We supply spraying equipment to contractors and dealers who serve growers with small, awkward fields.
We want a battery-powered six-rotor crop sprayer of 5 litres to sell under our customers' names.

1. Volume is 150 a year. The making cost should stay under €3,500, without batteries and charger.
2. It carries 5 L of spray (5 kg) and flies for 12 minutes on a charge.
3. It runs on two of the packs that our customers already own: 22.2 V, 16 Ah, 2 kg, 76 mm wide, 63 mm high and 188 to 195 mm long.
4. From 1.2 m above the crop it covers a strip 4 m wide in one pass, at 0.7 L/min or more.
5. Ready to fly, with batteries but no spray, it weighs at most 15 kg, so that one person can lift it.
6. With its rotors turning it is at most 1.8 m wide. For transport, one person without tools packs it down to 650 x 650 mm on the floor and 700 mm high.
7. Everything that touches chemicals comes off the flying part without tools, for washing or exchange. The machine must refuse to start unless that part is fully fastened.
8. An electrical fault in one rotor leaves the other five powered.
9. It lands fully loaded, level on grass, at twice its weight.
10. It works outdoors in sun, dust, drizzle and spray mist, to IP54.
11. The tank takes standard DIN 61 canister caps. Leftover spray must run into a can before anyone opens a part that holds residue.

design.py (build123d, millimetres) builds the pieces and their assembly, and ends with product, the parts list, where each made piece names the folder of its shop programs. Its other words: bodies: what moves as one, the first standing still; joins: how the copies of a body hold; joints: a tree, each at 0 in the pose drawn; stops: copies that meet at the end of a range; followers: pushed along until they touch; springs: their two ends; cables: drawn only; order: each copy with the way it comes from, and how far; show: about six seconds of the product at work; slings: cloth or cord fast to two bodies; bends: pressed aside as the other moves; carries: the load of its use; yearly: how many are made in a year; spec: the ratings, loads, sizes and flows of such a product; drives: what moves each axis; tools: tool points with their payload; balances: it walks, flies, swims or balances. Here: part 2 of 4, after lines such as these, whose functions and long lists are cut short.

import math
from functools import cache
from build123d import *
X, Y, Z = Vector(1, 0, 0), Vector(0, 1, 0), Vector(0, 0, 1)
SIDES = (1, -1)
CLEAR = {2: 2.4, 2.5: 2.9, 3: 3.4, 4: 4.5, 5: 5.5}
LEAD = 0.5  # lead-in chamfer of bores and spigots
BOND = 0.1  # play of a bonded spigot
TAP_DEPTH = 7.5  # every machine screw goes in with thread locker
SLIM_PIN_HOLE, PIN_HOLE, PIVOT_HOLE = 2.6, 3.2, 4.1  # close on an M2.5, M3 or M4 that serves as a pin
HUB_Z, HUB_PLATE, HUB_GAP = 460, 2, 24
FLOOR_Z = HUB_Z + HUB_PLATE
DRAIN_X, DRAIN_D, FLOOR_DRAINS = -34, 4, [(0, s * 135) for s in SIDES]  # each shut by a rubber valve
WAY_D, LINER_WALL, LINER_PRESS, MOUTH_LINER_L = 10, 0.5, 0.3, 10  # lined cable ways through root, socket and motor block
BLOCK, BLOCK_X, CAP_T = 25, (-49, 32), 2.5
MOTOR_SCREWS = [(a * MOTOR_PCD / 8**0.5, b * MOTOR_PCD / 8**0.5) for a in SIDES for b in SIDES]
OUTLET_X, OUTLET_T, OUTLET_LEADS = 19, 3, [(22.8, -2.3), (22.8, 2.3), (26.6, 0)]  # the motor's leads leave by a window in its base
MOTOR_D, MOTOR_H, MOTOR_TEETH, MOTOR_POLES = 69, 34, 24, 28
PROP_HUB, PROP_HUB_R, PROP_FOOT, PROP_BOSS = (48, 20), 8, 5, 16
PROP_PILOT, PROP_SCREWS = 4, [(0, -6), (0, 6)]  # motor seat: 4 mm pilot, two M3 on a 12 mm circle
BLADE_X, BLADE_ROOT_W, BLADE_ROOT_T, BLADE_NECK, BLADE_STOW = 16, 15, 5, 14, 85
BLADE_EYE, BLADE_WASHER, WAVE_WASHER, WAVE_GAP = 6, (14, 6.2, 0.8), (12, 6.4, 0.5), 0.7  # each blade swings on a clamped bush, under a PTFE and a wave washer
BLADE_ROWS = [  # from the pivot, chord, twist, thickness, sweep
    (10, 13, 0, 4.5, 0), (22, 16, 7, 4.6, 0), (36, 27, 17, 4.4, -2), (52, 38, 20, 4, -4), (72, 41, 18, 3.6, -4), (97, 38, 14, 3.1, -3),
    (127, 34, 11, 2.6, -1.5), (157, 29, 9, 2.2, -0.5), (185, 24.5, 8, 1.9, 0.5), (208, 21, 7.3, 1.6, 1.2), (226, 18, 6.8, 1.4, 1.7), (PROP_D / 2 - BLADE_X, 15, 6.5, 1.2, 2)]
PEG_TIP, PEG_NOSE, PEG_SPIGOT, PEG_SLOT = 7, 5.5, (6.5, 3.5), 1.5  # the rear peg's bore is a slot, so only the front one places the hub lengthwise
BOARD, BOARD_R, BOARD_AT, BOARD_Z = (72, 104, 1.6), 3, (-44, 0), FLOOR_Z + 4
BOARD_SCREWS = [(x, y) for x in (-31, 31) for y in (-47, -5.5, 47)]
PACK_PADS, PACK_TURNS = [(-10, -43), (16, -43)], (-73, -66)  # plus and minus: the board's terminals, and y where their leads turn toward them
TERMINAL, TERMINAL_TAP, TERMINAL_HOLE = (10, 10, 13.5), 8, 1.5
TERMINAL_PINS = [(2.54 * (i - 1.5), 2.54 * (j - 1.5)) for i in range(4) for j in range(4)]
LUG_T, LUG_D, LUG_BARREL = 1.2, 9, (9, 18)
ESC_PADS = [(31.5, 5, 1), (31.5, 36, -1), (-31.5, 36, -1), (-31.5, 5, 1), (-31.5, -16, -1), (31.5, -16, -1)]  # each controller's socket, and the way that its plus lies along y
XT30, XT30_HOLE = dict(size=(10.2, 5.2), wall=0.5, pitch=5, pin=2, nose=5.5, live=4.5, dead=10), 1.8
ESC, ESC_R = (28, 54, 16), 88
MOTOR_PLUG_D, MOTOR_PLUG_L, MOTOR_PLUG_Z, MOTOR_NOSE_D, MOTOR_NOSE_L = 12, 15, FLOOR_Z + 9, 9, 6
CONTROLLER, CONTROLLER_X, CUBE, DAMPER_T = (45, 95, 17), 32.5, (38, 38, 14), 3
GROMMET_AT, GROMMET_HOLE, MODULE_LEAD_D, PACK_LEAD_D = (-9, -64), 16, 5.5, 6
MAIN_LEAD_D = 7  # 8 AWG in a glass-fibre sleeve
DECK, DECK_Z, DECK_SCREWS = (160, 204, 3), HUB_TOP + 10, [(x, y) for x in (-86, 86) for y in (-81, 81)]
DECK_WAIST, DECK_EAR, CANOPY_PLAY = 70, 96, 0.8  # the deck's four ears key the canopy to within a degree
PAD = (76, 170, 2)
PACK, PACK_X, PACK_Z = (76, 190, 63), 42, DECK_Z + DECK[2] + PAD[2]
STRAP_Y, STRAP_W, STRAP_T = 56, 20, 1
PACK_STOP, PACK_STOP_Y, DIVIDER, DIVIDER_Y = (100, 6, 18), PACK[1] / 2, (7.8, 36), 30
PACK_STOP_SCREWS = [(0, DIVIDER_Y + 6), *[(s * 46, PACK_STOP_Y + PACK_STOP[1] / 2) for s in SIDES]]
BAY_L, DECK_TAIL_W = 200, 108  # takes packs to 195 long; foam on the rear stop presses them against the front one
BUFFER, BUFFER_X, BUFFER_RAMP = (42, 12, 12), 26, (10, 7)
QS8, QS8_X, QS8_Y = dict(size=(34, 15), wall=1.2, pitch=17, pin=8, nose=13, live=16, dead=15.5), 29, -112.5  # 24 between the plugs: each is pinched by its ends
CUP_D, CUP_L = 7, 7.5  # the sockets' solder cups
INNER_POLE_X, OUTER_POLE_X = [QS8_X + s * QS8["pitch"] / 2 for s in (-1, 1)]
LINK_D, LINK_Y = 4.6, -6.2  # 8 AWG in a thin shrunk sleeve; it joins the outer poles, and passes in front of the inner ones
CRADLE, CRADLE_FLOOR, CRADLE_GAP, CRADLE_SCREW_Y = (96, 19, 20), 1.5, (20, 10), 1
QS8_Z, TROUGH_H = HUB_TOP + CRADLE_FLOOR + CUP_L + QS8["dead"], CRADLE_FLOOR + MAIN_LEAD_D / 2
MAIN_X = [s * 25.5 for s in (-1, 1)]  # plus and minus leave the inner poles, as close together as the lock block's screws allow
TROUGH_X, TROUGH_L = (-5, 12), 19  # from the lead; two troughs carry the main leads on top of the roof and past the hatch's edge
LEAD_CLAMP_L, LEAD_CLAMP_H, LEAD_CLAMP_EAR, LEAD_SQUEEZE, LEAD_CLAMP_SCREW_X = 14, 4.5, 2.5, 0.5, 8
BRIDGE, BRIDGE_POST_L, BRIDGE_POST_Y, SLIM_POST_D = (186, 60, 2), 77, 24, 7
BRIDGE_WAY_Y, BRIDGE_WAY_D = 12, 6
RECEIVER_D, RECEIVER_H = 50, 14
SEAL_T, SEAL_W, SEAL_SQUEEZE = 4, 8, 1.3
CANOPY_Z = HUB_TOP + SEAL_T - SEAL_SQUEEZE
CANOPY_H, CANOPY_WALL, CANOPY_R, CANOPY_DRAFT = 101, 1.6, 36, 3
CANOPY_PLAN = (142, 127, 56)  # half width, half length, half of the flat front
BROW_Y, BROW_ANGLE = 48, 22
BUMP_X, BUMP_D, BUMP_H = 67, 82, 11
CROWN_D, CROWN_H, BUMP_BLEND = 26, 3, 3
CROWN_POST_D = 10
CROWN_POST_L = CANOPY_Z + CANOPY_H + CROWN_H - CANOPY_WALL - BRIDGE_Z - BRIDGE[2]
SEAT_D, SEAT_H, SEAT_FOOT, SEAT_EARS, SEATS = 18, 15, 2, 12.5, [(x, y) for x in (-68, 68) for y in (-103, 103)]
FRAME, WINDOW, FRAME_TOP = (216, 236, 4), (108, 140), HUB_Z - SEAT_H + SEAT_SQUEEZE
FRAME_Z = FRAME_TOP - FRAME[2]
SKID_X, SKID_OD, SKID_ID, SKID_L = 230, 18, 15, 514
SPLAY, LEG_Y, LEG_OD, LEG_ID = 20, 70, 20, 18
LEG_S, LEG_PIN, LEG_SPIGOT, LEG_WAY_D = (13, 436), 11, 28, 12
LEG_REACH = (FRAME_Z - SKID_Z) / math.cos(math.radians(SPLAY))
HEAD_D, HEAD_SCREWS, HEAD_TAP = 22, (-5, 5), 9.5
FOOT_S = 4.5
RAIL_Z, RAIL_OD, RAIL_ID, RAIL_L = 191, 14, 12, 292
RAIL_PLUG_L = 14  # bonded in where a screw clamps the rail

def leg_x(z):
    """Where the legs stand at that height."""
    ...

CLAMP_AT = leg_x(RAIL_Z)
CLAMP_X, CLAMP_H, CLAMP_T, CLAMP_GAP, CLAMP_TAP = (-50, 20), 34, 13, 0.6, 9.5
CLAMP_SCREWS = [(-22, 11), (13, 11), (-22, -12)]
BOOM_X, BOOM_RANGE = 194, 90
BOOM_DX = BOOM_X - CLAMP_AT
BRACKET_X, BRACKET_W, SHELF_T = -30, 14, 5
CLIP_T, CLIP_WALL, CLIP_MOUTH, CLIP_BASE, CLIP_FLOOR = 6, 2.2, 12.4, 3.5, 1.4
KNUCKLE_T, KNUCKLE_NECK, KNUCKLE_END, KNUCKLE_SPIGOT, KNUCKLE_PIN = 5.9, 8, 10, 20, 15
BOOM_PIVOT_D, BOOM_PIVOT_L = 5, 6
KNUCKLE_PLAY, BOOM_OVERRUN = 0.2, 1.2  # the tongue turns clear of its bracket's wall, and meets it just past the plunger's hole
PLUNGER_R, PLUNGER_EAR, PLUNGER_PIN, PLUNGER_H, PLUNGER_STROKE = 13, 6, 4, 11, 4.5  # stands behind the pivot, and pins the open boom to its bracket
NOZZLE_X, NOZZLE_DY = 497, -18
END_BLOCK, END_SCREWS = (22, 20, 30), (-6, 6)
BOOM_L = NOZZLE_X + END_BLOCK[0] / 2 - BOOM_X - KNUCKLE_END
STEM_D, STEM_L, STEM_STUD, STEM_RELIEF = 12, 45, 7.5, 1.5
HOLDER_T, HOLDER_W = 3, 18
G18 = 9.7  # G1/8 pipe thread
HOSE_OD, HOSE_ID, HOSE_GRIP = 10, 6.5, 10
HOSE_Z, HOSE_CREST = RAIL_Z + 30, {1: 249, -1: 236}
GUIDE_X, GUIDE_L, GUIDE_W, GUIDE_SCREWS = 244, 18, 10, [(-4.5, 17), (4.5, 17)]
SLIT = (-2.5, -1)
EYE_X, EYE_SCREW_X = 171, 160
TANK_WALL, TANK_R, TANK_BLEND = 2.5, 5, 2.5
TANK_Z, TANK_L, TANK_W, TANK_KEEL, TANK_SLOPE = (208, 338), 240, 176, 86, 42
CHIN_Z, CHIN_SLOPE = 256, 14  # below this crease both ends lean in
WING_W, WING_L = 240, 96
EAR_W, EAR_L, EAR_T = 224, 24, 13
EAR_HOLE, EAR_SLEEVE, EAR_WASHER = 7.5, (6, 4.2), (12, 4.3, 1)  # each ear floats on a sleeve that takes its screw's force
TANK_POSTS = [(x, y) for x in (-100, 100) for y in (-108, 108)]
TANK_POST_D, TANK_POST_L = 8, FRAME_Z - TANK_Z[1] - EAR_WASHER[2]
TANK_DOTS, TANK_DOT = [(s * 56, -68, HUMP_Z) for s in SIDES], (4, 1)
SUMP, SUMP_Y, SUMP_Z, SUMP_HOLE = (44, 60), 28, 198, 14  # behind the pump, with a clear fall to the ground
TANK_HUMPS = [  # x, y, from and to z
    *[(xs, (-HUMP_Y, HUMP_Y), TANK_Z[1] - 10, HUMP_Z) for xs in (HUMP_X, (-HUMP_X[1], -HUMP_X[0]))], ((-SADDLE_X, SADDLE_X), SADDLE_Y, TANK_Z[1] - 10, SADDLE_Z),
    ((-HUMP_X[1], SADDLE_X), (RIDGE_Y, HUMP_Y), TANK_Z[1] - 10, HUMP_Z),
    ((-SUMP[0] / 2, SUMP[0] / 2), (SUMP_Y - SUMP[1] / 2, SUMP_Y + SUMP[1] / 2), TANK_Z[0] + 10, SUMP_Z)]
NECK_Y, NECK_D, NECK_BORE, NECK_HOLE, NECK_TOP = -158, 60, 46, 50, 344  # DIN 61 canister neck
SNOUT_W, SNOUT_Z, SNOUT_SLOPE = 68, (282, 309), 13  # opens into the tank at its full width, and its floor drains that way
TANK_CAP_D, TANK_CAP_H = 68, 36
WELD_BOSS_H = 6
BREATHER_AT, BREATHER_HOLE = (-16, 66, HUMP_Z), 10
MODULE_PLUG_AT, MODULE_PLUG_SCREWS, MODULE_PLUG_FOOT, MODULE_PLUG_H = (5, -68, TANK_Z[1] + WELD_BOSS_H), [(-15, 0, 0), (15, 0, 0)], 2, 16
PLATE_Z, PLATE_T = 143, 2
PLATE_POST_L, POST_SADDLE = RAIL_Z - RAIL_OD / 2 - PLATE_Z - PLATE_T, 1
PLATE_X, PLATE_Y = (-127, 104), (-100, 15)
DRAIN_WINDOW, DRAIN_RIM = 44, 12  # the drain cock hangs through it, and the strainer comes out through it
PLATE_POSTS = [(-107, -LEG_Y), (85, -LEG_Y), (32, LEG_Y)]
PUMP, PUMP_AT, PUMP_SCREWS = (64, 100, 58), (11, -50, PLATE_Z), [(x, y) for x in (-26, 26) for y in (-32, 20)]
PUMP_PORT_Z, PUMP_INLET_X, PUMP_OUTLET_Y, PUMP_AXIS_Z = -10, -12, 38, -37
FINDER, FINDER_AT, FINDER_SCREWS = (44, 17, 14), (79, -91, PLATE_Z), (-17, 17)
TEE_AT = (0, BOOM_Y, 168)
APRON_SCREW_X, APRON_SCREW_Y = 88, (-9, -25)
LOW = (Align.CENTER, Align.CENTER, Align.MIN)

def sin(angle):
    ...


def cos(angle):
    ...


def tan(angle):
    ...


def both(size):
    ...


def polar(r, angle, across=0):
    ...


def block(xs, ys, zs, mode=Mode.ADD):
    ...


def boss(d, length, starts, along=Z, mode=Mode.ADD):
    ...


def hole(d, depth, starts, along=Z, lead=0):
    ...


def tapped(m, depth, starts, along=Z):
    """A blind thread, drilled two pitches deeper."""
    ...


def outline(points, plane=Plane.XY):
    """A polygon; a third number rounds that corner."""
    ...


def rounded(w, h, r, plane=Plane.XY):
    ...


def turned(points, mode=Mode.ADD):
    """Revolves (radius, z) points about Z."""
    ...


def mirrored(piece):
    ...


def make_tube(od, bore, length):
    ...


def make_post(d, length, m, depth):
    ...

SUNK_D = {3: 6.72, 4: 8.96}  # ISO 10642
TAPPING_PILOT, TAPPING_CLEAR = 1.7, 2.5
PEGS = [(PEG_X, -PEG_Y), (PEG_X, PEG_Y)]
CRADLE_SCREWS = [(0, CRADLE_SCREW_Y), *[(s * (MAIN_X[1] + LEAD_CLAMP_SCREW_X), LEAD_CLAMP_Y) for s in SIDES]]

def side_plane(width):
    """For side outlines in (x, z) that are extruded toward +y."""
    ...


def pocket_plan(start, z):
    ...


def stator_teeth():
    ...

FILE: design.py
def make_motor_stator():
    """Base with the window for its leads, bearing tube and laminated core."""
    with BuildPart() as part:
        turned([(6.5, 0), (22, 0), (33.5, 5.5), (33.5, 6.5), (18, 6.5), (18, 9), (11, 9), (11, 23), (8, 23), (8, 18), (6.8, 18), (6.8, 9), (8, 9), (8, 1), (6.5, 1)])
        extrude(stator_teeth(), 15)
        hole(3, 7, MOTOR_SCREWS)
        extrude(pocket_plan(OUTLET_X, 0), 7, dir=Z, mode=Mode.SUBTRACT)
    return part.part


def make_motor_winding():
    with BuildPart() as part:
        turned([(20, 6.8), (29, 6.8), (29, 25), (27.5, 26.3), (21.5, 26.3), (20, 25)])
        extrude(stator_teeth(), 15, mode=Mode.SUBTRACT)
        with Locations((0, 0, 8.5)):
            with PolarLocations(24.5, MOTOR_TEETH, 180 / MOTOR_TEETH):
                Box(10, 0.9, 20, align=LOW, mode=Mode.SUBTRACT)
    return part.part


def make_motor_bell():
    r = MOTOR_D / 2
    with BuildPart() as part:
        turned([(0, 2), (5.2, 2), (5.2, 4), (4, 4), (4, 23), (5.2, 23), (5.2, 24.5), (9, 24.5), (9, 32), (17, 32), (r - 1.3, 25.2), (r - 1.3, 7.2), (r, 7.2), (r, 26.5), (18, MOTOR_H),
                (PROP_PILOT / 2 - 0.02, MOTOR_H), (PROP_PILOT / 2 - 0.02, MOTOR_H + 3), (0, MOTOR_H + 3)])
        with Locations((0, 0, 9)):
            with PolarLocations(r - 2.1, MOTOR_POLES):
                Box(2, 5.4, 15, align=LOW)
        for k in range(8):
            extrude(outline([(*polar(a, 45 * k + b), 1.5) for a, b in ((20, -11), (31, -14), (31, 14), (20, 11))], Plane.XY.offset(25.5)), 9, dir=Z, mode=Mode.SUBTRACT)
        hole(3, 8.5, [(x, y, MOTOR_H) for x, y in PROP_SCREWS], -Z)
    return part.part


def prop_plan():
    return rounded(*PROP_HUB, PROP_HUB_R)


BLADE_PIVOTS = [(s * BLADE_X, 0) for s in SIDES]
BUSH_L = BLADE_ROOT_T + BLADE_WASHER[2] + WAVE_GAP
PROP_TOP = PROP_FOOT + BUSH_L
BLADE_RANGE = 180 - math.degrees(math.asin(BLADE_ROOT_W / 2 / math.hypot(BLADE_X - PROP_BOSS / 2, PROP_HUB[1] / 2)) + math.atan2(PROP_HUB[1] / 2, BLADE_X - PROP_BOSS / 2))


def make_prop_hub():
    with BuildPart() as part:
        extrude(prop_plan(), PROP_FOOT)
        block(both(PROP_BOSS), both(PROP_HUB[1]), (0, PROP_TOP))
        hole(PROP_PILOT, PROP_TOP, [(0, 0, 0)], Z, LEAD)
        hole(CLEAR[3], PROP_TOP, PROP_SCREWS)
        hole(PIVOT_HOLE, PROP_FOOT, BLADE_PIVOTS, Z, (SUNK_D[4] - PIVOT_HOLE) / 2)
    return part.part


def make_blade_bush():
    """Bolted tight between hub and cap, it takes the blade's 850 N in double shear."""
    return make_tube(BLADE_EYE - 0.05, PIVOT_HOLE, BUSH_L)


def make_prop_cap():
    with BuildPart() as part:
        extrude(prop_plan(), CAP_T)
        hole(CLEAR[3], CAP_T, PROP_SCREWS)
        hole(4.2, CAP_T, BLADE_PIVOTS)
    return part.part


def aerofoil(x, chord, twist, thick, swept):
    camber = 0.04 * chord * min(twist / 6, 1)
    stations = [(-0.5, 0.08, 0), (-0.3, 0.26, 0.6), (-0.05, 0.44, 1), (0.2, 0.5, 0.9), (0.42, 0.32, 0.35)]
    upper, lower = ([polar(u * chord + swept, twist, w * camber + s * v * thick) for u, v, w in stations] for s in SIDES)
    with BuildSketch(Plane.YZ.offset(x)) as sketch:
        with BuildLine():
            Spline(*upper, polar(chord / 2 + swept, twist), *reversed(lower))
            Line(lower[0], upper[0])
        make_face()
    return sketch.sketch


@cache
def make_blade_ccw():
    with BuildPart() as part:
        loft([aerofoil(*row) for row in BLADE_ROWS])
        r = BLADE_ROOT_W / 2
        boss(BLADE_ROOT_W, BLADE_ROOT_T, [(0, 0, -BLADE_ROOT_T / 2)])
        block((0, BLADE_NECK), (-r, r), both(BLADE_ROOT_T))
        hole(BLADE_EYE, BLADE_ROOT_T, [(0, 0, -BLADE_ROOT_T / 2)])
    return part.part


def make_blade_cw():
    return mirrored(make_blade_ccw())


# ================================================================ electrics, packs and canopy
def make_power_board():
    with BuildPart() as part:
        extrude(rounded(*BOARD[:2], BOARD_R), BOARD[2])
        hole(3.2, BOARD[2], BOARD_SCREWS)
        hole(TERMINAL_HOLE, BOARD[2], [(x + u, y + v) for x, y in PACK_PADS for u, v in TERMINAL_PINS])
        hole(XT30_HOLE, BOARD[2], [(x, y + s * XT30["pitch"] / 2) for x, y, _ in ESC_PADS for s in SIDES])
    return part.part


def make_terminal():
    """The corners of its square pins cut into the holes' plating."""
    with BuildPart() as part:
        Box(*TERMINAL, align=LOW)
        with BuildSketch():
            with Locations(*TERMINAL_PINS):
                RegularPolygon((TERMINAL_HOLE + 0.09) / 2, 4, rotation=45)
        extrude(amount=-3)
        hole(5, TERMINAL_TAP, [(0, 0, TERMINAL[2])], -Z)
    return part.part


def make_lug():
    start, end = LUG_BARREL
    with BuildPart() as part:
        boss(TERMINAL[0], LUG_T, [(0, 0, 0)])
        block((0, start + 1), both(LUG_D - 2), (0, LUG_T))
        boss(LUG_D - 0.2, end - start, [(start, 0, LUG_D / 2)], X)
        hole(MAIN_LEAD_D, end - start - 2, [(end, 0, LUG_D / 2)], -X)
        hole(CLEAR[5], LUG_T, [(0, 0, 0)])
    return part.part


def keyed(size, inset=0):
    """A two-pole plug's outline: the cut corners at minus let it in one way only."""
    w, t = size[0] / 2, size[1] / 2
    with BuildSketch() as sketch:
        Polygon((-w, -t), (w - t / 2, -t), (w, -t / 2), (w, t / 2), (w - t / 2, t), (-w, t), align=None)
        if inset:
            offset(amount=-inset, kind=Kind.INTERSECTION)
    return sketch.sketch


def make_live_half(size, wall, pitch, pin, nose, live, **_):
    """The half on the supply's side, whose contacts lie sunk in its nose. It stands on its mating face."""
    with BuildPart() as part:
        extrude(keyed(size), live, dir=Z)
        extrude(keyed(size, wall + 0.1), nose - 0.2, dir=-Z)
        hole(pin, nose, [(s * pitch / 2, 0, -nose) for s in SIDES])
    return part.part


def make_pin_half(size, wall, pitch, pin, nose, dead, **_):
    """The half on the load's side, whose pins end below the rim of its shroud. It hangs from its mating face."""
    with BuildPart() as part:
        extrude(keyed(size), dead, dir=-Z)
        extrude(keyed(size, wall), nose, dir=-Z, mode=Mode.SUBTRACT)
        boss(pin, nose - 1, [(s * pitch / 2, 0, -nose) for s in SIDES])
    return part.part


def make_pack_socket():
    """It stands on its two solder cups."""
    with BuildPart() as part:
        add(make_pin_half(**QS8))
        boss(CUP_D, CUP_L, [(s * QS8["pitch"] / 2, 0, -QS8["dead"]) for s in SIDES], -Z)
    return part.part


def make_supply_socket():
    with BuildPart() as part:
        add(make_live_half(**XT30))
        boss(XT30_HOLE - 0.1, 2.5, [(s * XT30["pitch"] / 2, 0, XT30["live"]) for s in SIDES])
    return part.part


def make_case(size, r):
    """A potted or cased unit that stands on z = 0."""
    with BuildPart() as part:
        extrude(rounded(*size[:2], r), size[2])
        chamfer(part.edges().group_by(Axis.Z)[-1], 0.5)
    return part.part


def motor_nose(x, z):
    """Round, with a flat for a key."""
    with BuildSketch(Plane.YZ.offset(x)) as sketch:
        with Locations((0, z)):
            Circle(MOTOR_NOSE_D / 2)
        with Locations((0, z + MOTOR_NOSE_D / 2)):
            Rectangle(MOTOR_NOSE_D, 2, mode=Mode.SUBTRACT)
    return sketch.sketch


def make_speed_controller():
    with BuildPart() as part:
        add(make_case(ESC, 2))
        extrude(motor_nose(ESC[0] / 2, MOTOR_PLUG_Z - FLOOR_Z), MOTOR_NOSE_L + 0.5, dir=-X, mode=Mode.SUBTRACT)
    return part.part


def make_motor_plug():
    """Slim enough to pass the root's way; its five contacts are left out."""
    with BuildPart() as part:
        boss(MOTOR_PLUG_D, MOTOR_PLUG_L, [(0, 0, 0)], X)
        extrude(motor_nose(0, 0), MOTOR_NOSE_L, dir=-X)
        chamfer(part.edges().group_by(Axis.X)[-1], LEAD)
    return part.part


def make_flight_controller():
    with BuildPart() as part:
        extrude(rounded(*CONTROLLER[:2], 3), CONTROLLER[2])
        extrude(rounded(*CUBE[:2], 3), CONTROLLER[2] + CUBE[2])
    return part.part


def make_damper():
    with BuildPart() as part:
        extrude(rounded(CONTROLLER[0] - 4, CONTROLLER[1] - 14, 3), DAMPER_T)
    return part.part


def make_grommet():
    """Snaps in from below and grips the module's lead; its hole in the plate passes the lead's plug. Its slit is left out."""
    r, bore = GROMMET_HOLE / 2, MODULE_LEAD_D / 2
    with BuildPart() as part:
        turned([(bore, -1.5), (r + 1, -1.5), (r + 1.5, 0), (r, 0), (r, HUB_PLATE), (r + 0.7, HUB_PLATE), (r - 0.3, HUB_PLATE + 1.5), (bore, HUB_PLATE + 1.5)])
    return part.part


def make_antenna(d, length, lean, wall):
    """Hangs from a stick-on foot, whose neck leads its cable through the wall."""
    with BuildPart() as part:
        add(make_tube(DRAIN_D - BOND, DRAIN_D - 2 * LINER_WALL, wall))
        boss(9, 5, [(0, 0, 0)], -Z)
        boss(d, length, [(0, 0, -3)], Vector(sin(lean), 0, -cos(lean)))
    return part.part


def make_socket_cradle():
    """Both pack sockets and the link between them are laid in from above and potted; its floor and troughs keep all that is live off the roof."""
    wide, deep, high = CRADLE
    end = deep / 2 + TROUGH_L
    with BuildPart() as part:
        extrude(rounded(wide, deep, 2), high)
        block(both(CRADLE_GAP[0]), both(deep), (CRADLE_GAP[1], high), Mode.SUBTRACT)
        block(both(8), (CRADLE_SCREW_Y - 3.5, deep / 2), (TROUGH_H + LEAD_CLAMP_EAR, high), Mode.SUBTRACT)
        for s in SIDES:
            block(sorted(s * (MAIN_X[1] + x) for x in TROUGH_X), (0, end), (0, TROUGH_H))
        with BuildSketch(Plane.XY.offset(CRADLE_FLOOR)):
            with Locations(*[(s * QS8_X, 0) for s in SIDES]):
                add(keyed(QS8["size"], -BOND), rotation=180)
        extrude(amount=high, mode=Mode.SUBTRACT)
        for x in MAIN_X:
            hole(MAIN_LEAD_D, end, [(x, end, TROUGH_H)], -Y, LEAD)
            block([x + side for side in both(MAIN_LEAD_D)], (0, end), (TROUGH_H, high), Mode.SUBTRACT)
        hole(LINK_D, 2 * OUTER_POLE_X, [(-OUTER_POLE_X, LINK_Y, TROUGH_H)], X)
        block(both(2 * INNER_POLE_X), [LINK_Y + side for side in both(LINK_D)], (TROUGH_H, high), Mode.SUBTRACT)
        hole(CLEAR[3], high, CRADLE_SCREWS)
    return part.part


def make_lead_clamp():
    """Squeezes a main lead into its trough, and roofs it against the deck."""
    ys = both(LEAD_CLAMP_L)
    with BuildPart() as part:
        block((TROUGH_X[0], -TROUGH_X[0]), ys, (0, LEAD_CLAMP_H))
        fillet(part.edges().filter_by(Axis.Y).group_by(Axis.Z)[-1], 1.5)
        block((0, TROUGH_X[1]), ys, (0, LEAD_CLAMP_EAR))
        for y, way_in in zip(ys, (Y, -Y)):
            hole(MAIN_LEAD_D, LEAD_CLAMP_L / 2, [(0, y, -LEAD_SQUEEZE)], way_in, LEAD)
        hole(CLEAR[3], LEAD_CLAMP_EAR, [(LEAD_CLAMP_SCREW_X, 0)])
    return part.part


BRIDGE_POSTS = [(0, s * BRIDGE_POST_Y) for s in SIDES]
BRIDGE_WAYS = [(0, s * BRIDGE_WAY_Y) for s in SIDES]
STOP_SHIFTS = {1: BAY_L - PACK[1], -1: 0}  # rear and front
PACK_STOP_HOLES = [(s * x, s * y + shift) for s, shift in STOP_SHIFTS.items() for x, y in PACK_STOP_SCREWS]


def deck_ear():
    """Both ends of the edge that lies along the canopy's slanted wall."""
    a, b, flat = CANOPY_PLAN[0] - CANOPY_R, CANOPY_PLAN[1] - CANOPY_R, CANOPY_PLAN[2]
    out = Vector(b, a - flat).normalized()
    reach = a * out.X + CANOPY_R - CANOPY_WALL - (DECK_Z + DECK[2] - CANOPY_Z) * tan(CANOPY_DRAFT) - CANOPY_PLAY
    return (DECK_EAR, (reach - out.X * DECK_EAR) / out.Y), ((reach - out.Y * DECK[1] / 2) / out.X, DECK[1] / 2)


def make_battery_deck():
    with BuildPart() as part:
        quarter = [(DECK[0] / 2, DECK_WAIST, 3), (DECK_EAR, DECK_WAIST + 3, 5), *[(*corner, 3) for corner in deck_ear()]]
        tail = [(DECK_TAIL_W / 2, DECK[1] / 2 + y, 3) for y in (0, STOP_SHIFTS[1])]
        extrude(outline([(a * px, b * py, r) for a, b in ((1, 1), (-1, 1), (-1, -1), (1, -1)) for px, py, r in (quarter + tail * (b > 0))[::a * b]]), DECK[2], dir=Z)
        hole(CLEAR[3], DECK[2], DECK_SCREWS + BRIDGE_POSTS)
        hole(TAPPING_CLEAR, DECK[2], PACK_STOP_HOLES)
        hole(BRIDGE_WAY_D, DECK[2], BRIDGE_WAYS)
    return part.part


def make_pack_stop():
    """An end wall for both packs, braced by the divider that keeps them off the bridge's posts."""
    wide, thick, high = PACK_STOP
    with BuildPart() as part:
        block(both(wide), (PACK_STOP_Y, PACK_STOP_Y + thick), (0, high))
        block(both(DIVIDER[0]), (DIVIDER_Y, PACK_STOP_Y + thick), (0, DIVIDER[1]))
        fillet([e for e in part.edges().filter_by(Axis.Z) if abs(e.center().X) > DIVIDER[0] or e.center().Y < DIVIDER_Y + 1], 2.5)
        hole(DIVIDER[1] - 16, DIVIDER[0], [(-DIVIDER[0] / 2, y, DIVIDER[1] / 2 + 1) for y in (DIVIDER_Y + 22, DIVIDER_Y + 47)], X)
        hole(TAPPING_PILOT, 8, PACK_STOP_SCREWS)
    return part.part


def make_pack_buffer():
    """Soft foam; its ramps lead in a pack that comes from the side."""
    (wide, thick, high), (run, rise) = BUFFER, BUFFER_RAMP
    half = [(wide / 2, 0), (wide / 2, rise - thick), (wide / 2 - run, -thick)]
    with BuildPart() as part:
        extrude(outline(half + [(-x, y) for x, y in reversed(half)]), high, dir=Z)
    return part.part


def make_battery_pad():
    with BuildPart() as part:
        extrude(rounded(*PAD[:2], 4), PAD[2])
    return part.part


PACK_R = 6


def make_battery_pack():
    with BuildPart() as part:
        Box(*PACK, align=LOW)
        fillet(part.edges(), PACK_R)
    return part.part


def make_battery_strap():
    half, top = PACK_X + PACK[0] / 2, PACK_Z + PACK[2] - DECK_Z
    with BuildPart() as part:
        for grow, mode in ((STRAP_T, Mode.ADD), (0, Mode.SUBTRACT)):
            x, r = half + grow, PACK_R + grow
            extrude(outline([(-x, -grow), (x, -grow), (x, top + grow, r), (-x, top + grow, r)], side_plane(STRAP_W)), STRAP_W, dir=Y, mode=mode)
    return part.part


def make_bridge_post():
    return make_post(SLIM_POST_D, BRIDGE_POST_L, 3, HEAD_TAP)


def make_receiver_bridge():
    with BuildPart() as part:
        extrude(rounded(*BRIDGE[:2], 26), BRIDGE[2])
        hole(CLEAR[3], BRIDGE[2], BRIDGE_POSTS)
        hole(CLEAR[4], BRIDGE[2], [(0, 0)])
        hole(BRIDGE_WAY_D, BRIDGE[2], BRIDGE_WAYS)
    return part.part


def make_receiver():
    with BuildPart() as part:
        boss(RECEIVER_D, RECEIVER_H, [(0, 0, 0)])
        fillet(part.edges().group_by(Axis.Z)[-1], 2)
    return part.part


def make_crown_post():
    with BuildPart() as part:
        boss(CROWN_POST_D, CROWN_POST_L, [(0, 0, 0)])
        chamfer(part.edges().filter_by(GeomType.CIRCLE), LEAD)
        hole(4, CROWN_POST_L, [(0, 0, 0)])
    return part.part


def canopy_core(z=0):
    """The hexagon that the canopy's walls keep their distance from."""
    a, b, flat = CANOPY_PLAN[0] - CANOPY_R, CANOPY_PLAN[1] - CANOPY_R, CANOPY_PLAN[2]
    return outline([(a, 0), (flat, b), (-flat, b), (-a, 0), (-flat, -b), (flat, -b)], Plane.XY.offset(z))


def canopy_body(inset, below=0):
    """The canopy's outside, or with inset its inside: a hexagon with a brow fore and aft, rounded all over."""
    top = CANOPY_H - CANOPY_R
    with BuildPart() as part:
        extrude(canopy_core(), top, dir=Z, taper=CANOPY_DRAFT)
        extrude(canopy_core(), 20, dir=-Z, taper=-CANOPY_DRAFT)
        for s in SIDES:
            split(bisect_by=Plane((0, s * BROW_Y, top), z_dir=(0, s * sin(BROW_ANGLE), cos(BROW_ANGLE))), keep=Keep.BOTTOM)
        offset(amount=CANOPY_R - inset, kind=Kind.ARC)
        split(bisect_by=Plane.XY.offset(-below), keep=Keep.TOP)
        for x, d, high, r in ((BUMP_X, BUMP_D, BUMP_H, 6), (-BUMP_X, BUMP_D, BUMP_H, 6), (0, CROWN_D, CROWN_H, 4)):
            foot, rim = d / 2 - inset, CANOPY_H + high - inset
            revolve(outline([(x, top + 15), (x + foot + 2.5, top + 15), (x + foot - 2.5, rim, r - inset), (x, rim)], Plane.XZ), Axis((x, 0, 0), Z))
            if d == BUMP_D:
                fillet(part.edges(Select.NEW), BUMP_BLEND + inset)
    return part.part


def make_canopy():
    with BuildPart() as part:
        add(canopy_body(0))
        add(canopy_body(CANOPY_WALL, 1), mode=Mode.SUBTRACT)
        hole(CLEAR[4], 10, [(0, 0, CANOPY_H + CROWN_H)], -Z)
    return part.part


def make_canopy_seal():
    with BuildPart() as part:
        for grow, mode in ((SEAL_W / 2, Mode.ADD), (-SEAL_W / 2, Mode.SUBTRACT)):
            with BuildSketch():
                add(canopy_core())
                offset(amount=CANOPY_R + grow)
            extrude(amount=SEAL_T, mode=mode)
    return part.part


# ================================================================ frame and legs
HEAD_HOLES = [(s * leg_x(FRAME_Z), y + d) for s in SIDES for y in (-LEG_Y, LEG_Y) for d in HEAD_SCREWS]
SEAT_HOLES = [(x + s * SEAT_EARS, y) for x, y in SEATS for s in SIDES]


def make_module_frame():
    with BuildPart() as part:
        extrude(rounded(*FRAME[:2], 8), FRAME[2])
        extrude(rounded(*WINDOW, 12), FRAME[2], mode=Mode.SUBTRACT)
        hole(CLEAR[4], FRAME[2], HEAD_HOLES + TANK_POSTS)
        hole(PEG_SPIGOT[0], FRAME[2], PEGS)
        hole(CLEAR[3], FRAME[2], SEAT_HOLES)
    return part.part


HEAD_L = LEG_REACH - LEG_S[1]
HEAD_UP = Vector(-sin(SPLAY), 0, cos(SPLAY))


def head_profile():
    r = (LEG_ID - BOND) / 2
    return [(r - LEAD, -LEG_SPIGOT), (r, LEAD - LEG_SPIGOT), (r, 0), (HEAD_D / 2, 0), (HEAD_D / 2, HEAD_L + 5)]


def make_leg_head():
    with BuildPart() as part:
        turned([(0, -LEG_SPIGOT), *head_profile(), (0, HEAD_L + 5)])
        split(bisect_by=Plane((0, 0, HEAD_L), z_dir=HEAD_UP), keep=Keep.BOTTOM)
        hole(LEG_WAY_D, LEG_SPIGOT, [(0, 0, -LEG_SPIGOT)])
        hole(3, LEG_ID, [(0, -LEG_ID / 2, -LEG_PIN)], Y)
        tapped(4, HEAD_TAP, [(0, y, HEAD_L) for y in HEAD_SCREWS], -HEAD_UP)
    return part.part


LEG_L = LEG_S[1] - LEG_S[0]
LEG_PINS = (LEG_PIN, LEG_L - LEG_PIN)


def make_leg_tube():
    with BuildPart() as part:
        add(make_tube(LEG_OD, LEG_ID, LEG_L))
        hole(PIN_HOLE, LEG_OD, [(0, -LEG_OD / 2, z) for z in LEG_PINS], Y)
    return part.part


def foot_profile():
    r, top = (LEG_ID - BOND) / 2, LEG_S[0] + LEG_SPIGOT
    return [(LEG_OD / 2, FOOT_S), (LEG_OD / 2, LEG_S[0]), (r, LEG_S[0]), (r, top - LEAD), (r - LEAD, top)]


def make_leg_foot():
    """Its saddle is TIG-welded to the skid."""
    top = LEG_S[0] + LEG_SPIGOT
    with BuildPart() as part:
        turned([(LEG_WAY_D / 2, FOOT_S), *foot_profile(), (LEG_WAY_D / 2, top)])
        hole(SKID_OD, 2 * LEG_OD, [(0, -LEG_OD, 0)], Y)
        hole(3, LEG_ID, [(0, -LEG_ID / 2, LEG_S[0] + LEG_PIN)], Y)
    return part.part


def make_skid():
    return make_tube(SKID_OD, SKID_ID, SKID_L)


def make_skid_plug():
    with BuildPart() as part:
        r = SKID_ID / 2 + 0.3
        turned([(0, 3), (SKID_OD / 2 - 1.5, 3), (SKID_OD / 2, 1.5), (SKID_OD / 2, 0), (r, 0), (r, -11), (r - 1, -12), (5, -12), (5, 0), (0, 0)])
    return part.part


def make_rail(posts):
    with BuildPart() as part:
        boss(RAIL_OD, RAIL_L, [(-RAIL_L / 2, 0, 0)], X)
        hole(RAIL_ID, RAIL_L, [(-RAIL_L / 2, 0, 0)], X)
        hole(PIN_HOLE, RAIL_OD, [(x, 0, -RAIL_OD / 2) for x, _ in posts])
    return part.part


def make_rail_plug():
    """Along Z, with its screw's hole along X."""
    with BuildPart() as part:
        boss(RAIL_ID - BOND, RAIL_PLUG_L, [(0, 0, -RAIL_PLUG_L / 2)])
        chamfer(part.edges().filter_by(GeomType.CIRCLE), LEAD)
        hole(CLEAR[3], RAIL_ID, [(-RAIL_ID / 2, 0, 0)], X)
    return part.part


def make_front_rail():
    return make_rail(PLATE_POSTS[:2])


def make_rear_rail():
    return make_rail(PLATE_POSTS[2:])


LEG_WAY = Vector(-sin(SPLAY), 0, cos(SPLAY))


def clamp_side():
    (x0, x1), h = CLAMP_X, CLAMP_H / 2
    return outline([(x0, -h, 2), (x1, -h, 1), (x1, h, 4), (x0, h, 2)], Plane.XZ.offset(CLAMP_T))

def make_clamp_jaw(threaded):
    """A half and its cap squeeze leg and rail; as built, the jaw lies on the -y side."""
    starts = [(x, -CLAMP_GAP / 2, z) for x, z in CLAMP_SCREWS]
    with BuildPart() as part:
        extrude(clamp_side(), CLAMP_T - CLAMP_GAP / 2, dir=Y)
        hole(LEG_OD, 2 * CLAMP_H, [LEG_WAY * -CLAMP_H], LEG_WAY)
        hole(RAIL_OD, -CLAMP_X[0], [(CLAMP_X[0], 0, 0)], X)
        if threaded:
            tapped(3, CLAMP_TAP, starts, -Y)
        else:
            hole(CLEAR[3], CLAMP_T, starts, -Y)
    return part.part


def make_clamp_half_a():
    return make_clamp_jaw(True)


def make_clamp_half_b():
    return mirrored(make_clamp_jaw(True))


def make_clamp_cap_a():
    return make_clamp_jaw(False)


def make_clamp_cap_b():
    return mirrored(make_clamp_jaw(False))


# ================================================================ booms
CLIP_SEAT = BOOM_DX - RAIL_OD / 2 - CLIP_BASE


def clip_arm_side():
    inner, outer, _ = CLAMP_SCREWS
    return outline([(inner[0] - 5, 5, 2), (outer[0] - 8, 5, 4.5), (outer[0] - 1, -5, 2), (CLIP_SEAT, -5), (CLIP_SEAT, 5), (outer[0] + 5, 16, 2), (inner[0] - 5, 16, 2)], side_plane(CLIP_T))


def make_clip_arm():
    """Metal, since two of the leg clamp's screws bear on it."""
    with BuildPart() as part:
        extrude(clip_arm_side(), CLIP_T, dir=Y)
        hole(CLEAR[3], CLIP_T, [(x, -CLIP_T / 2, z) for x, z in CLAMP_SCREWS[:2]], Y)
        tapped(2, TAP_DEPTH, [(CLIP_SEAT, 0, 0)], -X)
    return part.part


def make_boom_clip():
    """Takes the folded boom; its jaws spring 0.8 each, and their flared tips lead it in."""
    r = RAIL_OD / 2 + 0.1
    jaw = math.sqrt(r * r - CLIP_MOUTH**2 / 4)
    with BuildPart() as part:
        boss(2 * (r + CLIP_WALL), CLIP_T, [(BOOM_DX, -CLIP_T / 2, 0)], Y)
        block((CLIP_SEAT, BOOM_DX), both(CLIP_T), both(8))
        hole(2 * r, CLIP_T, [(BOOM_DX, -CLIP_T / 2, 0)], Y)
        mouth = [(BOOM_DX, CLIP_MOUTH / 2), (BOOM_DX + jaw + 1, CLIP_MOUTH / 2), (BOOM_DX + 2 * r, CLIP_MOUTH / 2 + 4)]
        extrude(outline(mouth + [(x, -z) for x, z in reversed(mouth)], side_plane(CLIP_T)), CLIP_T, dir=Y, mode=Mode.SUBTRACT)
        hole(CLEAR[2], CLIP_BASE, [(CLIP_SEAT, 0, 0)], X)
        hole(4.1, CLIP_BASE, [(CLIP_SEAT + CLIP_FLOOR, 0, 0)], X)
    return part.part


SHELF_Z = -KNUCKLE_T / 2
BRACKET_Z = (SHELF_Z - SHELF_T, CLAMP_H / 2)
BRACKET_WALL = BOOM_DX - RAIL_OD / 2 - KNUCKLE_PLAY


def bracket_plan():
    r, ear, back = BRACKET_W / 2, BOOM_DX - PLUNGER_EAR, PLUNGER_R + PLUNGER_EAR
    return outline([(BRACKET_X, -r, 1), (BOOM_DX + r, -r, r - 0.5), (BOOM_DX + r, back, PLUNGER_EAR), (ear, back, PLUNGER_EAR), (ear, r, 5.5), (BRACKET_X, r, 1)], Plane.XY.offset(BRACKET_Z[0]))


def make_boom_bracket():
    with BuildPart() as part:
        extrude(bracket_plan(), BRACKET_Z[1] - BRACKET_Z[0], dir=Z)
        block((BRACKET_WALL, BOOM_DX + BRACKET_W), (-BRACKET_W, 2 * BRACKET_W), (SHELF_Z, BRACKET_Z[1]), Mode.SUBTRACT)
        hole(4, SHELF_T, [(BOOM_DX, 0, SHELF_Z)], -Z)
        hole(PLUNGER_PIN, SHELF_T, [(BOOM_DX, PLUNGER_R, SHELF_Z)], -Z, LEAD)
        hole(CLEAR[3], BRACKET_W, [(x, -BRACKET_W / 2, z) for x, z in CLAMP_SCREWS[:2]], Y)
        tapped(3, TAP_DEPTH, [(EYE_SCREW_X - CLAMP_AT, 0, BRACKET_Z[1])], -Z)
    return part.part


def make_left_boom_bracket():
    return mirrored(make_boom_bracket())


def tongue_side(nose=0):
    """Its straight end stops the boom just past its open place; the clip stops it when folded."""
    r, back = RAIL_OD / 2, PLUNGER_R + PLUNGER_EAR
    neck = [(r, KNUCKLE_NECK, 4.5), (r, KNUCKLE_NECK + nose)] if nose else []
    return outline([(-r, KNUCKLE_NECK + nose), (-r, -r, r), (back, -r, PLUNGER_EAR), (back, KNUCKLE_NECK, PLUNGER_EAR), *neck], side_plane(KNUCKLE_T))


def make_boom_knuckle():
    """Along Z, with its pivot along Y."""
    r, spigot, end = RAIL_OD / 2, (RAIL_ID - BOND) / 2, KNUCKLE_END + KNUCKLE_SPIGOT
    with BuildPart() as part:
        turned([(0, KNUCKLE_NECK), (r, KNUCKLE_NECK), (r, KNUCKLE_END), (spigot, KNUCKLE_END), (spigot, end - LEAD), (spigot - LEAD, end), (0, end)])
        extrude(tongue_side(), KNUCKLE_T, dir=Y)
        hole(BOOM_PIVOT_D, RAIL_OD, [(0, -r, 0)], Y)
        hole(6, RAIL_OD, [(PLUNGER_R, -r, 0)], Y)
        hole(3, RAIL_OD, [(0, -r, KNUCKLE_PIN)], Y)
    return part.part


PLUNGER_COLLAR = (1.5, 4.5)


def make_plunger_body():
    """Its spring is left out."""
    bore, floor, roof = PLUNGER_PIN / 2, PLUNGER_COLLAR[0], PLUNGER_COLLAR[1] + PLUNGER_STROKE
    with BuildPart() as part:
        with BuildSketch():
            RegularPolygon(5, 6, major_radius=False)
        extrude(amount=5)
        turned([(0, -5.5), (3, -5.5), (3, 5), (4.5, 5), (4.5, PLUNGER_H), (0, PLUNGER_H)])
        turned([(0, -5.5), (bore, -5.5), (bore, floor), (3.5, floor), (3.5, roof), (bore, roof), (bore, PLUNGER_H), (0, PLUNGER_H)], Mode.SUBTRACT)
    return part.part


def make_plunger_pin():
    r, tip, (low, high) = (PLUNGER_PIN - 0.05) / 2, LEAD - KNUCKLE_T - PLUNGER_STROKE, PLUNGER_COLLAR
    with BuildPart() as part:
        turned([(0, tip), (r - LEAD, tip), (r, tip + LEAD), (r, low), (3.4, low), (3.4, high), (r, high), (r, PLUNGER_H), (4.5, PLUNGER_H), (6.5, PLUNGER_H + 2.5), (6.5, PLUNGER_H + 6, 1), (0, PLUNGER_H + 6)])
    return part.part


BOOM_END_PINS = [NOZZLE_X - BOOM_X - KNUCKLE_END + x for x in END_SCREWS]


def make_boom_tube():
    with BuildPart() as part:
        boss(RAIL_OD, BOOM_L, [(0, 0, 0)], X)
        hole(RAIL_ID, BOOM_L, [(0, 0, 0)], X)
        hole(PIN_HOLE, RAIL_OD, [(KNUCKLE_PIN - KNUCKLE_END, 0, -RAIL_OD / 2)])
        hole(PIN_HOLE, RAIL_OD, [(x, 0, 0) for x in BOOM_END_PINS])
    return part.part


def end_block_side():
    return rounded(*END_BLOCK[1:], 3, Plane.YZ.offset(-END_BLOCK[0] / 2))


def make_boom_end():
    length, _, high = END_BLOCK
    with BuildPart() as part:
        extrude(end_block_side(), length)
        hole(RAIL_OD + 0.05, length, [(-length / 2, 0, 0)], X, LEAD)
        hole(3, high / 2, [(x, 0, 0) for x in END_SCREWS])
        hole(6, high / 2, [(0, 0, 0)], -Z)
    return part.part


def stem_profile():
    """The M6 stud has a relief at its shoulder."""
    r = STEM_D / 2
    return [(r - LEAD, 0), (r, LEAD), (r, STEM_L), (2.3, STEM_L), (2.3, STEM_L + STEM_RELIEF), (3, STEM_L + STEM_RELIEF), (3, STEM_L + STEM_STUD - 0.7), (2.3, STEM_L + STEM_STUD)]


def make_drop_stem():
    with BuildPart() as part:
        turned([(0, 0), *stem_profile(), (0, STEM_L + STEM_STUD)])
        tapped(4, HEAD_TAP, [(0, 0, 0)])
    return part.part


def make_nozzle_holder():
    with BuildPart() as part:
        with BuildSketch():
            with Locations((0, NOZZLE_DY / 2)):
                SlotCenterToCenter(-NOZZLE_DY, HOLDER_W, rotation=90)
        extrude(amount=HOLDER_T)
        hole(CLEAR[4], HOLDER_T, [(0, 0)])
        hole(10, HOLDER_T, [(0, NOZZLE_DY)])
    return part.part


FITTING_H = 22


def make_push_fitting():
    """Straight push-in fitting, G1/8 for 10 mm hose; its thread comes coated with sealant."""
    with BuildPart() as part:
        with BuildSketch():
            RegularPolygon(8.5, 6, major_radius=False)
        extrude(amount=7)
        turned([(0, -9), (G18 / 2, -9), (G18 / 2, 0), (8.2, 0), (8.2, FITTING_H - 3), (7, FITTING_H - 3), (7, FITTING_H), (0, FITTING_H)])
        hole(HOSE_OD, HOSE_GRIP, [(0, 0, FITTING_H)], -Z)
        hole(6, FITTING_H + 9, [(0, 0, -9)])
    return part.part


NOZZLE_BODY_L, NOZZLE_VALVE_L, NOZZLE_WASHER = 31, 13, (18, 10, 2)
VALVE_DROP = NOZZLE_BODY_L + NOZZLE_WASHER[2]


def make_nozzle_body():
    with BuildPart() as part:
        turned([(G18 / 2, 0), (8, 0), (8, 2 - NOZZLE_BODY_L), (7, -NOZZLE_BODY_L), (G18 / 2, -NOZZLE_BODY_L), (G18 / 2, 8 - NOZZLE_BODY_L), (3, 8 - NOZZLE_BODY_L), (3, -8), (G18 / 2, -8)])
    return part.part


def make_drip_valve():
    with BuildPart() as part:
        with BuildSketch():
            RegularPolygon(8.5, 6, major_radius=False)
        extrude(amount=-NOZZLE_VALVE_L)
        boss(G18, 8, [(0, 0, 0)])
        boss(16, 8, [(0, 0, -NOZZLE_VALVE_L)], -Z)
        hole(5, NOZZLE_VALVE_L + 16, [(0, 0, 8)], -Z)
    return part.part


def make_nozzle_cap():
    with BuildPart() as part:
        turned([(8, 0), (11, 0), (11, -11), (8.5, -15), (4, -15), (4, -16.5), (0.6, -16.5), (0.6, -14), (2.5, -13), (2.5, -9), (8, -9)])
    return part.part


def make_hose_guide():
    """Two screws close the slit, which clamps it to the boom."""
    high = HOSE_Z - RAIL_Z
    start = -GUIDE_L / 2
    with BuildPart() as part:
        block(both(GUIDE_L), both(GUIDE_W), (0, high))
        boss(RAIL_OD + 6, GUIDE_L, [(start, 0, 0)], X)
        boss(HOSE_OD + 5, GUIDE_L, [(start, 0, high)], X)
        hole(RAIL_OD + 0.1, GUIDE_L, [(start, 0, 0)], X)
        hole(HOSE_OD + 0.4, GUIDE_L, [(start, 0, high)], X)
        block(both(GUIDE_L), SLIT, (0, high), Mode.SUBTRACT)
        hole(TAPPING_PILOT, GUIDE_W, [(x, -GUIDE_W / 2, z) for x, z in GUIDE_SCREWS], Y)
        hole(TAPPING_CLEAR, 3.5, [(x, -GUIDE_W / 2, z) for x, z in GUIDE_SCREWS], Y)
    return part.part


EYE_FOOT = 3


def make_hose_eye():
    high, foot = HOSE_Z - RAIL_Z - BRACKET_Z[1], EYE_SCREW_X - EYE_X
    with BuildPart() as part:
        block((foot - 5, 5), both(GUIDE_W), (0, EYE_FOOT))
        block((-5, 5), both(GUIDE_W), (0, high))
        boss(HOSE_OD + 5, 10, [(-5, 0, high)], X)
        hole(HOSE_OD + 0.4, 10, [(-5, 0, high)], X)
        hole(CLEAR[3], EYE_FOOT, [(foot, 0, 0)])
    return part.part


# ================================================================ tank
def corners(shape, inside):
    """The sharp inside or outside edges of a solid."""
    sides = {}
    for face in shape.faces():
        for edge in face.edges():
            sides.setdefault(edge, []).append(face.normal_at(edge @ 0.5))
    return [edge for edge, (a, *b) in sides.items() if b and a.get_angle(b[0]) > 3 and shape.is_inside(edge @ 0.5 + (a - b[0]).normalized() * 0.3) == inside]


def tank_snout(inset):
    half, up = SNOUT_W / 2 - inset, Vector(0, sin(SNOUT_SLOPE), cos(SNOUT_SLOPE))
    with BuildPart() as part:
        with BuildSketch(Plane((0, NECK_Y, SNOUT_Z[1] - inset))):
            Circle(half)
            Rectangle(2 * half, -NECK_Y - TANK_L / 2 + 10, align=(Align.CENTER, Align.MIN))
        extrude(amount=TANK_Z[0] - SNOUT_Z[1])
        split(bisect_by=Plane(Vector(0, NECK_Y - SNOUT_W / 2, SNOUT_Z[0]) + up * inset, z_dir=up), keep=Keep.TOP)
    return part.part


@cache
def tank_body(inset):
    """The tank's outside, or with inset its inside: a V-bottomed cross with four ears, three humps, a ridge, a sump and a snout."""
    bottom, top, convex, concave = TANK_Z[0] + inset, TANK_Z[1] - inset, TANK_R - inset, TANK_BLEND + inset
    keel, end, bend = TANK_KEEL / 2 - inset * tan(TANK_SLOPE / 2), TANK_L / 2 - inset, TANK_R + 2 - inset
    with BuildPart() as part:
        for width, length in ((TANK_W, TANK_L), (WING_W, WING_L)):
            x = width / 2 - inset
            knee = bottom + (x - keel) * tan(TANK_SLOPE)
            extrude(outline([(keel, bottom, bend), (x, knee), (x, top), (-x, top), (-x, knee), (-keel, bottom, bend)], Plane.XZ), length / 2 - inset, both=True)
        for s in SIDES:
            out = Vector(0, s * cos(CHIN_SLOPE), -sin(CHIN_SLOPE))
            split(bisect_by=Plane(Vector(0, s * TANK_L / 2, CHIN_Z) - out * inset, z_dir=out), keep=Keep.BOTTOM)
            low, back = TANK_Z[1] - EAR_T + inset, s * (TANK_L / 2 - EAR_L + inset)
            extrude(outline([(s * end, top), (back, top), (back, low, convex + 1), (s * end, low)], Plane.YZ), EAR_W / 2 - inset, both=True)
        fillet(corners(part.part, True), concave)
        fillet(corners(part.part, False), convex)
        for xs, ys, z0, z1 in TANK_HUMPS:
            with BuildSketch(Plane.XY.offset(z0)):
                with Locations((sum(xs) / 2, sum(ys) / 2)):
                    RectangleRounded(xs[1] - xs[0] - 2 * inset, ys[1] - ys[0] - 2 * inset, bend)
            extrude(amount=z1 - z0 - math.copysign(inset, z1 - z0))
        add(tank_snout(inset))
        fillet(corners(part.part, False), convex)
        fillet(corners(part.part, True), concave)
        for z, way_in in ((top, -Z), (low, Z)):
            hole(EAR_HOLE + 2 * inset, EAR_T / 2, [(x, y, z) for x, y in TANK_POSTS], way_in, 0.4 * inset)
        hole(TANK_DOT[0] + 2 * inset, TANK_DOT[1] + inset, TANK_DOTS, -Z)
    return part.part


PLUG_HOLES = [Vector(MODULE_PLUG_AT) + p for p in MODULE_PLUG_SCREWS]


def make_tank():
    with BuildPart() as part:
        add(tank_body(0))
        add(tank_body(TANK_WALL), mode=Mode.SUBTRACT)
        hole(NECK_HOLE, 2 * TANK_WALL, [(0, NECK_Y, SNOUT_Z[1])], -Z)
        hole(SUMP_HOLE, 2 * TANK_WALL, [(0, SUMP_Y, SUMP_Z)])
        hole(BREATHER_HOLE, 2 * TANK_WALL, [BREATHER_AT], -Z)
    return part.part


NECK_H = NECK_TOP - SNOUT_Z[1]


def make_tank_neck():
    """Injection-moulded with its thread, and spin-welded into the snout."""
    r = NECK_D / 2
    with BuildPart() as part:
        turned([(NECK_BORE / 2, -TANK_WALL), (NECK_HOLE / 2, -TANK_WALL), (NECK_HOLE / 2, 0), (r - 1, 0), (r, 1), (r, NECK_H), (NECK_HOLE / 2, NECK_H), (NECK_BORE / 2, 3)])
    return part.part


def make_breather():
    """Lets the air out as the tank fills past the snout's roof, and in as it drains; a float shuts it against slosh."""
    with BuildPart() as part:
        turned([(2, 3.5), (7, 3.5), (8, 2.5), (8, 0), (BREATHER_HOLE / 2, 0), (BREATHER_HOLE / 2, -10), (2, -10)])
    return part.part


def make_tank_post():
    return make_post(TANK_POST_D, TANK_POST_L, 4, HEAD_TAP)


CAP_SOCKET, CAP_COLLET = 15, (19, HOSE_OD, 4)


def make_tank_cap():
    """Stands with its gasket on z = 0; the bleed hose swivels in its socket."""
    r, low = TANK_CAP_D / 2, 3 - TANK_CAP_H
    with BuildPart() as part:
        turned([(3, 0), (NECK_D / 2, 0), (NECK_D / 2, low), (r, low), (r, 3, 2), (7, 3), (7, CAP_SOCKET - CAP_COLLET[2]), (HOSE_OD / 2, CAP_SOCKET - CAP_COLLET[2]), (HOSE_OD / 2, CAP_SOCKET - HOSE_GRIP), (3, CAP_SOCKET - HOSE_GRIP)])
        hole(2.4, TANK_CAP_H - 6, [(*polar(r + 0.4, 10 * k), low + 3) for k in range(36)])
    return part.part


def port(start, along, length):
    """A push-in socket for 10 mm hose at the end of a stub."""
    boss(HOSE_OD + 4, length, [start], along)
    hole(HOSE_OD, HOSE_GRIP, [Vector(start) + along * length], -along)


SUMP_DROP, SUMP_PORT, SUMP_L, STRAINER_D, STRAINER_THREAD, STRAINER_GRIP = 15, 20, 25, 11, (16, 5), 20
COCK, COCK_Z, COCK_BORE, COCK_PLUG_D, COCK_TAIL = 15, -18, 6, 10, 16


def make_sump_elbow():
    """Ends flush with the sump's floor, so the tank runs quite dry."""
    (d, length), seat = STRAINER_THREAD, STRAINER_D / 2
    with BuildPart() as part:
        turned([(0, TANK_WALL), (SUMP_HOLE / 2, TANK_WALL), (SUMP_HOLE / 2, 0), (12, 0), (12, -3), (10, -3), (10, -SUMP_L), (0, -SUMP_L)])
        port((0, 0, -SUMP_DROP), -Y, SUMP_PORT)
        hole(HOSE_ID, SUMP_PORT, [(0, 0, -SUMP_DROP)], -Y)
        turned([(0, TANK_WALL), (seat, TANK_WALL), (seat, -7), (7.2, -7), (7.2, length - SUMP_L), (d / 2, length - SUMP_L), (d / 2, -SUMP_L), (0, -SUMP_L)], Mode.SUBTRACT)
    return part.part


def make_sump_strainer():
    """Its inside, where the dirt stays, opens into the drain cock, so the tank can be emptied before it is unscrewed. The gauze in its windows is left out."""
    (d, length), r, top, low = STRAINER_THREAD, (STRAINER_D - 0.1) / 2, SUMP_L - 5, -STRAINER_GRIP
    with BuildPart() as part:
        turned([(G18 / 2, low), (9, low), (10, low + 1), (10, 0), (d / 2, 0), (d / 2, length), (r, length), (r, top), (r - 1, top), (r - 1, low + 8), (G18 / 2, low + 8)])
        block(both(5.5), both(d), (length + 1, top - 4), Mode.SUBTRACT)
        block(both(d), both(5.5), (length + 1, top - 4), Mode.SUBTRACT)
        hole(2.4, STRAINER_GRIP - 3, [(*polar(10.3, 30 * k), low) for k in range(12)])
    return part.part


def make_drain_cock():
    """Hangs from its G1/8 thread; its tail takes an 8 mm hose to a can. The posts on its face stop the handle."""
    half, low = COCK / 2, COCK_Z - COCK / 2
    with BuildPart() as part:
        with BuildSketch():
            RegularPolygon(half, 6, major_radius=False)
        extrude(amount=COCK_Z + half)
        boss(G18, 6, [(0, 0, 0)])
        block(both(COCK), both(COCK), (low, low + COCK))
        turned([(0, low), (4, low), (4, low - COCK_TAIL + 6), (4.7, low - COCK_TAIL + 6), (3.8, low - COCK_TAIL), (0, low - COCK_TAIL)])
        hole(COCK_BORE, 6 - low + COCK_TAIL, [(0, 0, 6)], -Z)
        hole(COCK_PLUG_D, half + 6, [(0, half, COCK_Z)], -Y)
        block((4.5, half), (half, half + 2.5), (COCK_Z + 3, COCK_Z + 6))
        block((-6, -3), (half, half + 2.5), (low, COCK_Z - 4.5))
    return part.part


def make_drain_handle():
    """Shut as drawn; a quarter turn down opens it."""
    half = COCK / 2
    with BuildPart() as part:
        boss(COCK_PLUG_D, half + 6, [(0, half, 0)], -Y)
        block((-3, 16), (half, half + 5), both(6))
        hole(COCK_BORE, COCK, [(-half, 0, 0)], X)
    return part.part


def make_weld_boss():
    with BuildPart() as part:
        turned([(0, 0), (4, 0), (4, 1.5 - WELD_BOSS_H), (6, 1.5 - WELD_BOSS_H), (6, -WELD_BOSS_H), (0, -WELD_BOSS_H)])
        hole(TAPPING_PILOT, WELD_BOSS_H - 0.7, [(0, 0, 0)], -Z)
    return part.part


def make_module_plug():
    with BuildPart() as part:
        extrude(rounded(23, 12, 2), MODULE_PLUG_H)
        extrude(rounded(37, 14, 3), MODULE_PLUG_FOOT)
        hole(TAPPING_CLEAR, MODULE_PLUG_FOOT, MODULE_PLUG_SCREWS)
    return part.part


# ================================================================ pump, apron and spray line
PUMP_HOLES = [(PUMP_AT[0] + x, PUMP_AT[1] + y) for x, y in PUMP_SCREWS]
FINDER_HOLES = [(FINDER_AT[0] + x, FINDER_AT[1]) for x in FINDER_SCREWS]
TEE_HOLE = (TEE_AT[0], TEE_AT[1] + 11)


def make_pump_plate():
    (x0, x1), (y0, y1) = PLATE_X, PLATE_Y
    tail, rim = TEE_HOLE[1] + 8, DRAIN_WINDOW / 2 + DRAIN_RIM
    with BuildPart() as part:
        extrude(outline([(x0, y1, 5), (x0, -52, 5), (x0 + 19, y0 - 22, 4), (x0 + 60, y0 - 22, 4), (x0 + 70, y0, 4), (x1, y0, 3), (x1, y1, 5), (44, y1, 8), (44, tail, 6), (-12, tail, 6),
                         (-12, SUMP_Y + rim + 10, 8), (-rim, SUMP_Y + rim - 12, 12), (-rim, y1, 8)]), PLATE_T, dir=Z)
        hole(DRAIN_WINDOW, PLATE_T, [(0, SUMP_Y)])
        with BuildSketch():
            with Locations((x0 + 39, y0 - 6)):
                RectangleRounded(34, 22, 4)
        extrude(amount=PLATE_T, mode=Mode.SUBTRACT)
        hole(CLEAR[3], PLATE_T, PLATE_POSTS + PUMP_HOLES + FINDER_HOLES + [TEE_HOLE])
    return part.part


def make_plate_post():
    """Its saddle lies against the rail."""
    with BuildPart() as part:
        add(make_post(SLIM_POST_D, PLATE_POST_L + POST_SADDLE, 3, HEAD_TAP))
        hole(RAIL_OD, 2 * SLIM_POST_D, [(-SLIM_POST_D, 0, PLATE_POST_L + RAIL_OD / 2)], X)
    return part.part


PUMP_STUB = 8
PUMP_INLET = Vector(PUMP_INLET_X, -PUMP[1] / 2, PUMP_PORT_Z)
PUMP_OUTLET = Vector(-PUMP[0] / 2, PUMP_OUTLET_Y, PUMP_PORT_Z)


def make_pump_case():
    with BuildPart() as part:
        extrude(rounded(*PUMP[:2], 4), -PUMP[2])
        port(PUMP_INLET, -Y, PUMP_STUB)
        port(PUMP_OUTLET, -X, PUMP_STUB)
        hole(HOSE_ID, PUMP[1] / 2 + PUMP_OUTLET_Y + 3, [PUMP_INLET], Y)
        hole(HOSE_ID, PUMP[0] / 2 + PUMP_INLET_X, [PUMP_OUTLET], X)
        hole(30, 8, [(-2, -25, PUMP_PORT_Z - 4)])  # diaphragm chamber
        hole(5.04, PUMP[1] / 2 + 42, [(0, -42, PUMP_AXIS_Z)], Y)
        hole(24, 12.2, [(0, -31.1, PUMP_AXIS_Z)], Y)
        hole(31, 36.2, [(0, -4.1, PUMP_AXIS_Z)], Y)
        hole(3, TAP_DEPTH, PUMP_SCREWS, -Z)
    return part.part


def make_pump_rotor():
    """Shaft, eccentric and magnet rotor."""
    with BuildPart() as part:
        boss(5, PUMP[1] / 2 + 40, [(0, -41, 0)], Y)
        boss(16, 12, [(0, -31, 1.5)], Y)
        boss(30, 36, [(0, -4, 0)], Y)
    return part.part


def make_rangefinder():
    with BuildPart() as part:
        extrude(rounded(*FINDER[:2], 3), -FINDER[2])
        hole(11, 2, [(x, 0, -FINDER[2]) for x in (-7, 7)])
        hole(3, TAP_DEPTH, [(x, 0, 0) for x in FINDER_SCREWS], -Z)
    return part.part


TEE_ARM, TEE_FOOT = 20, TEE_AT[2] - PLATE_Z - PLATE_T


def make_tee():
    with BuildPart() as part:
        block(both(15), (-7.5, 16), (-TEE_FOOT, 7.5))
        for way in (X, -X, -Y):
            port((0, 0, 0), way, TEE_ARM)
        for way in (X, -X, -Y):
            hole(HOSE_ID, TEE_ARM, [(0, 0, 0)], way)
        hole(3, TAP_DEPTH, [(0, TEE_HOLE[1] - TEE_AT[1], -TEE_FOOT)])
    return part.part


APRON_HOLES = [(s * APRON_SCREW_X, y, 0) for s in SIDES for y in APRON_SCREW_Y]
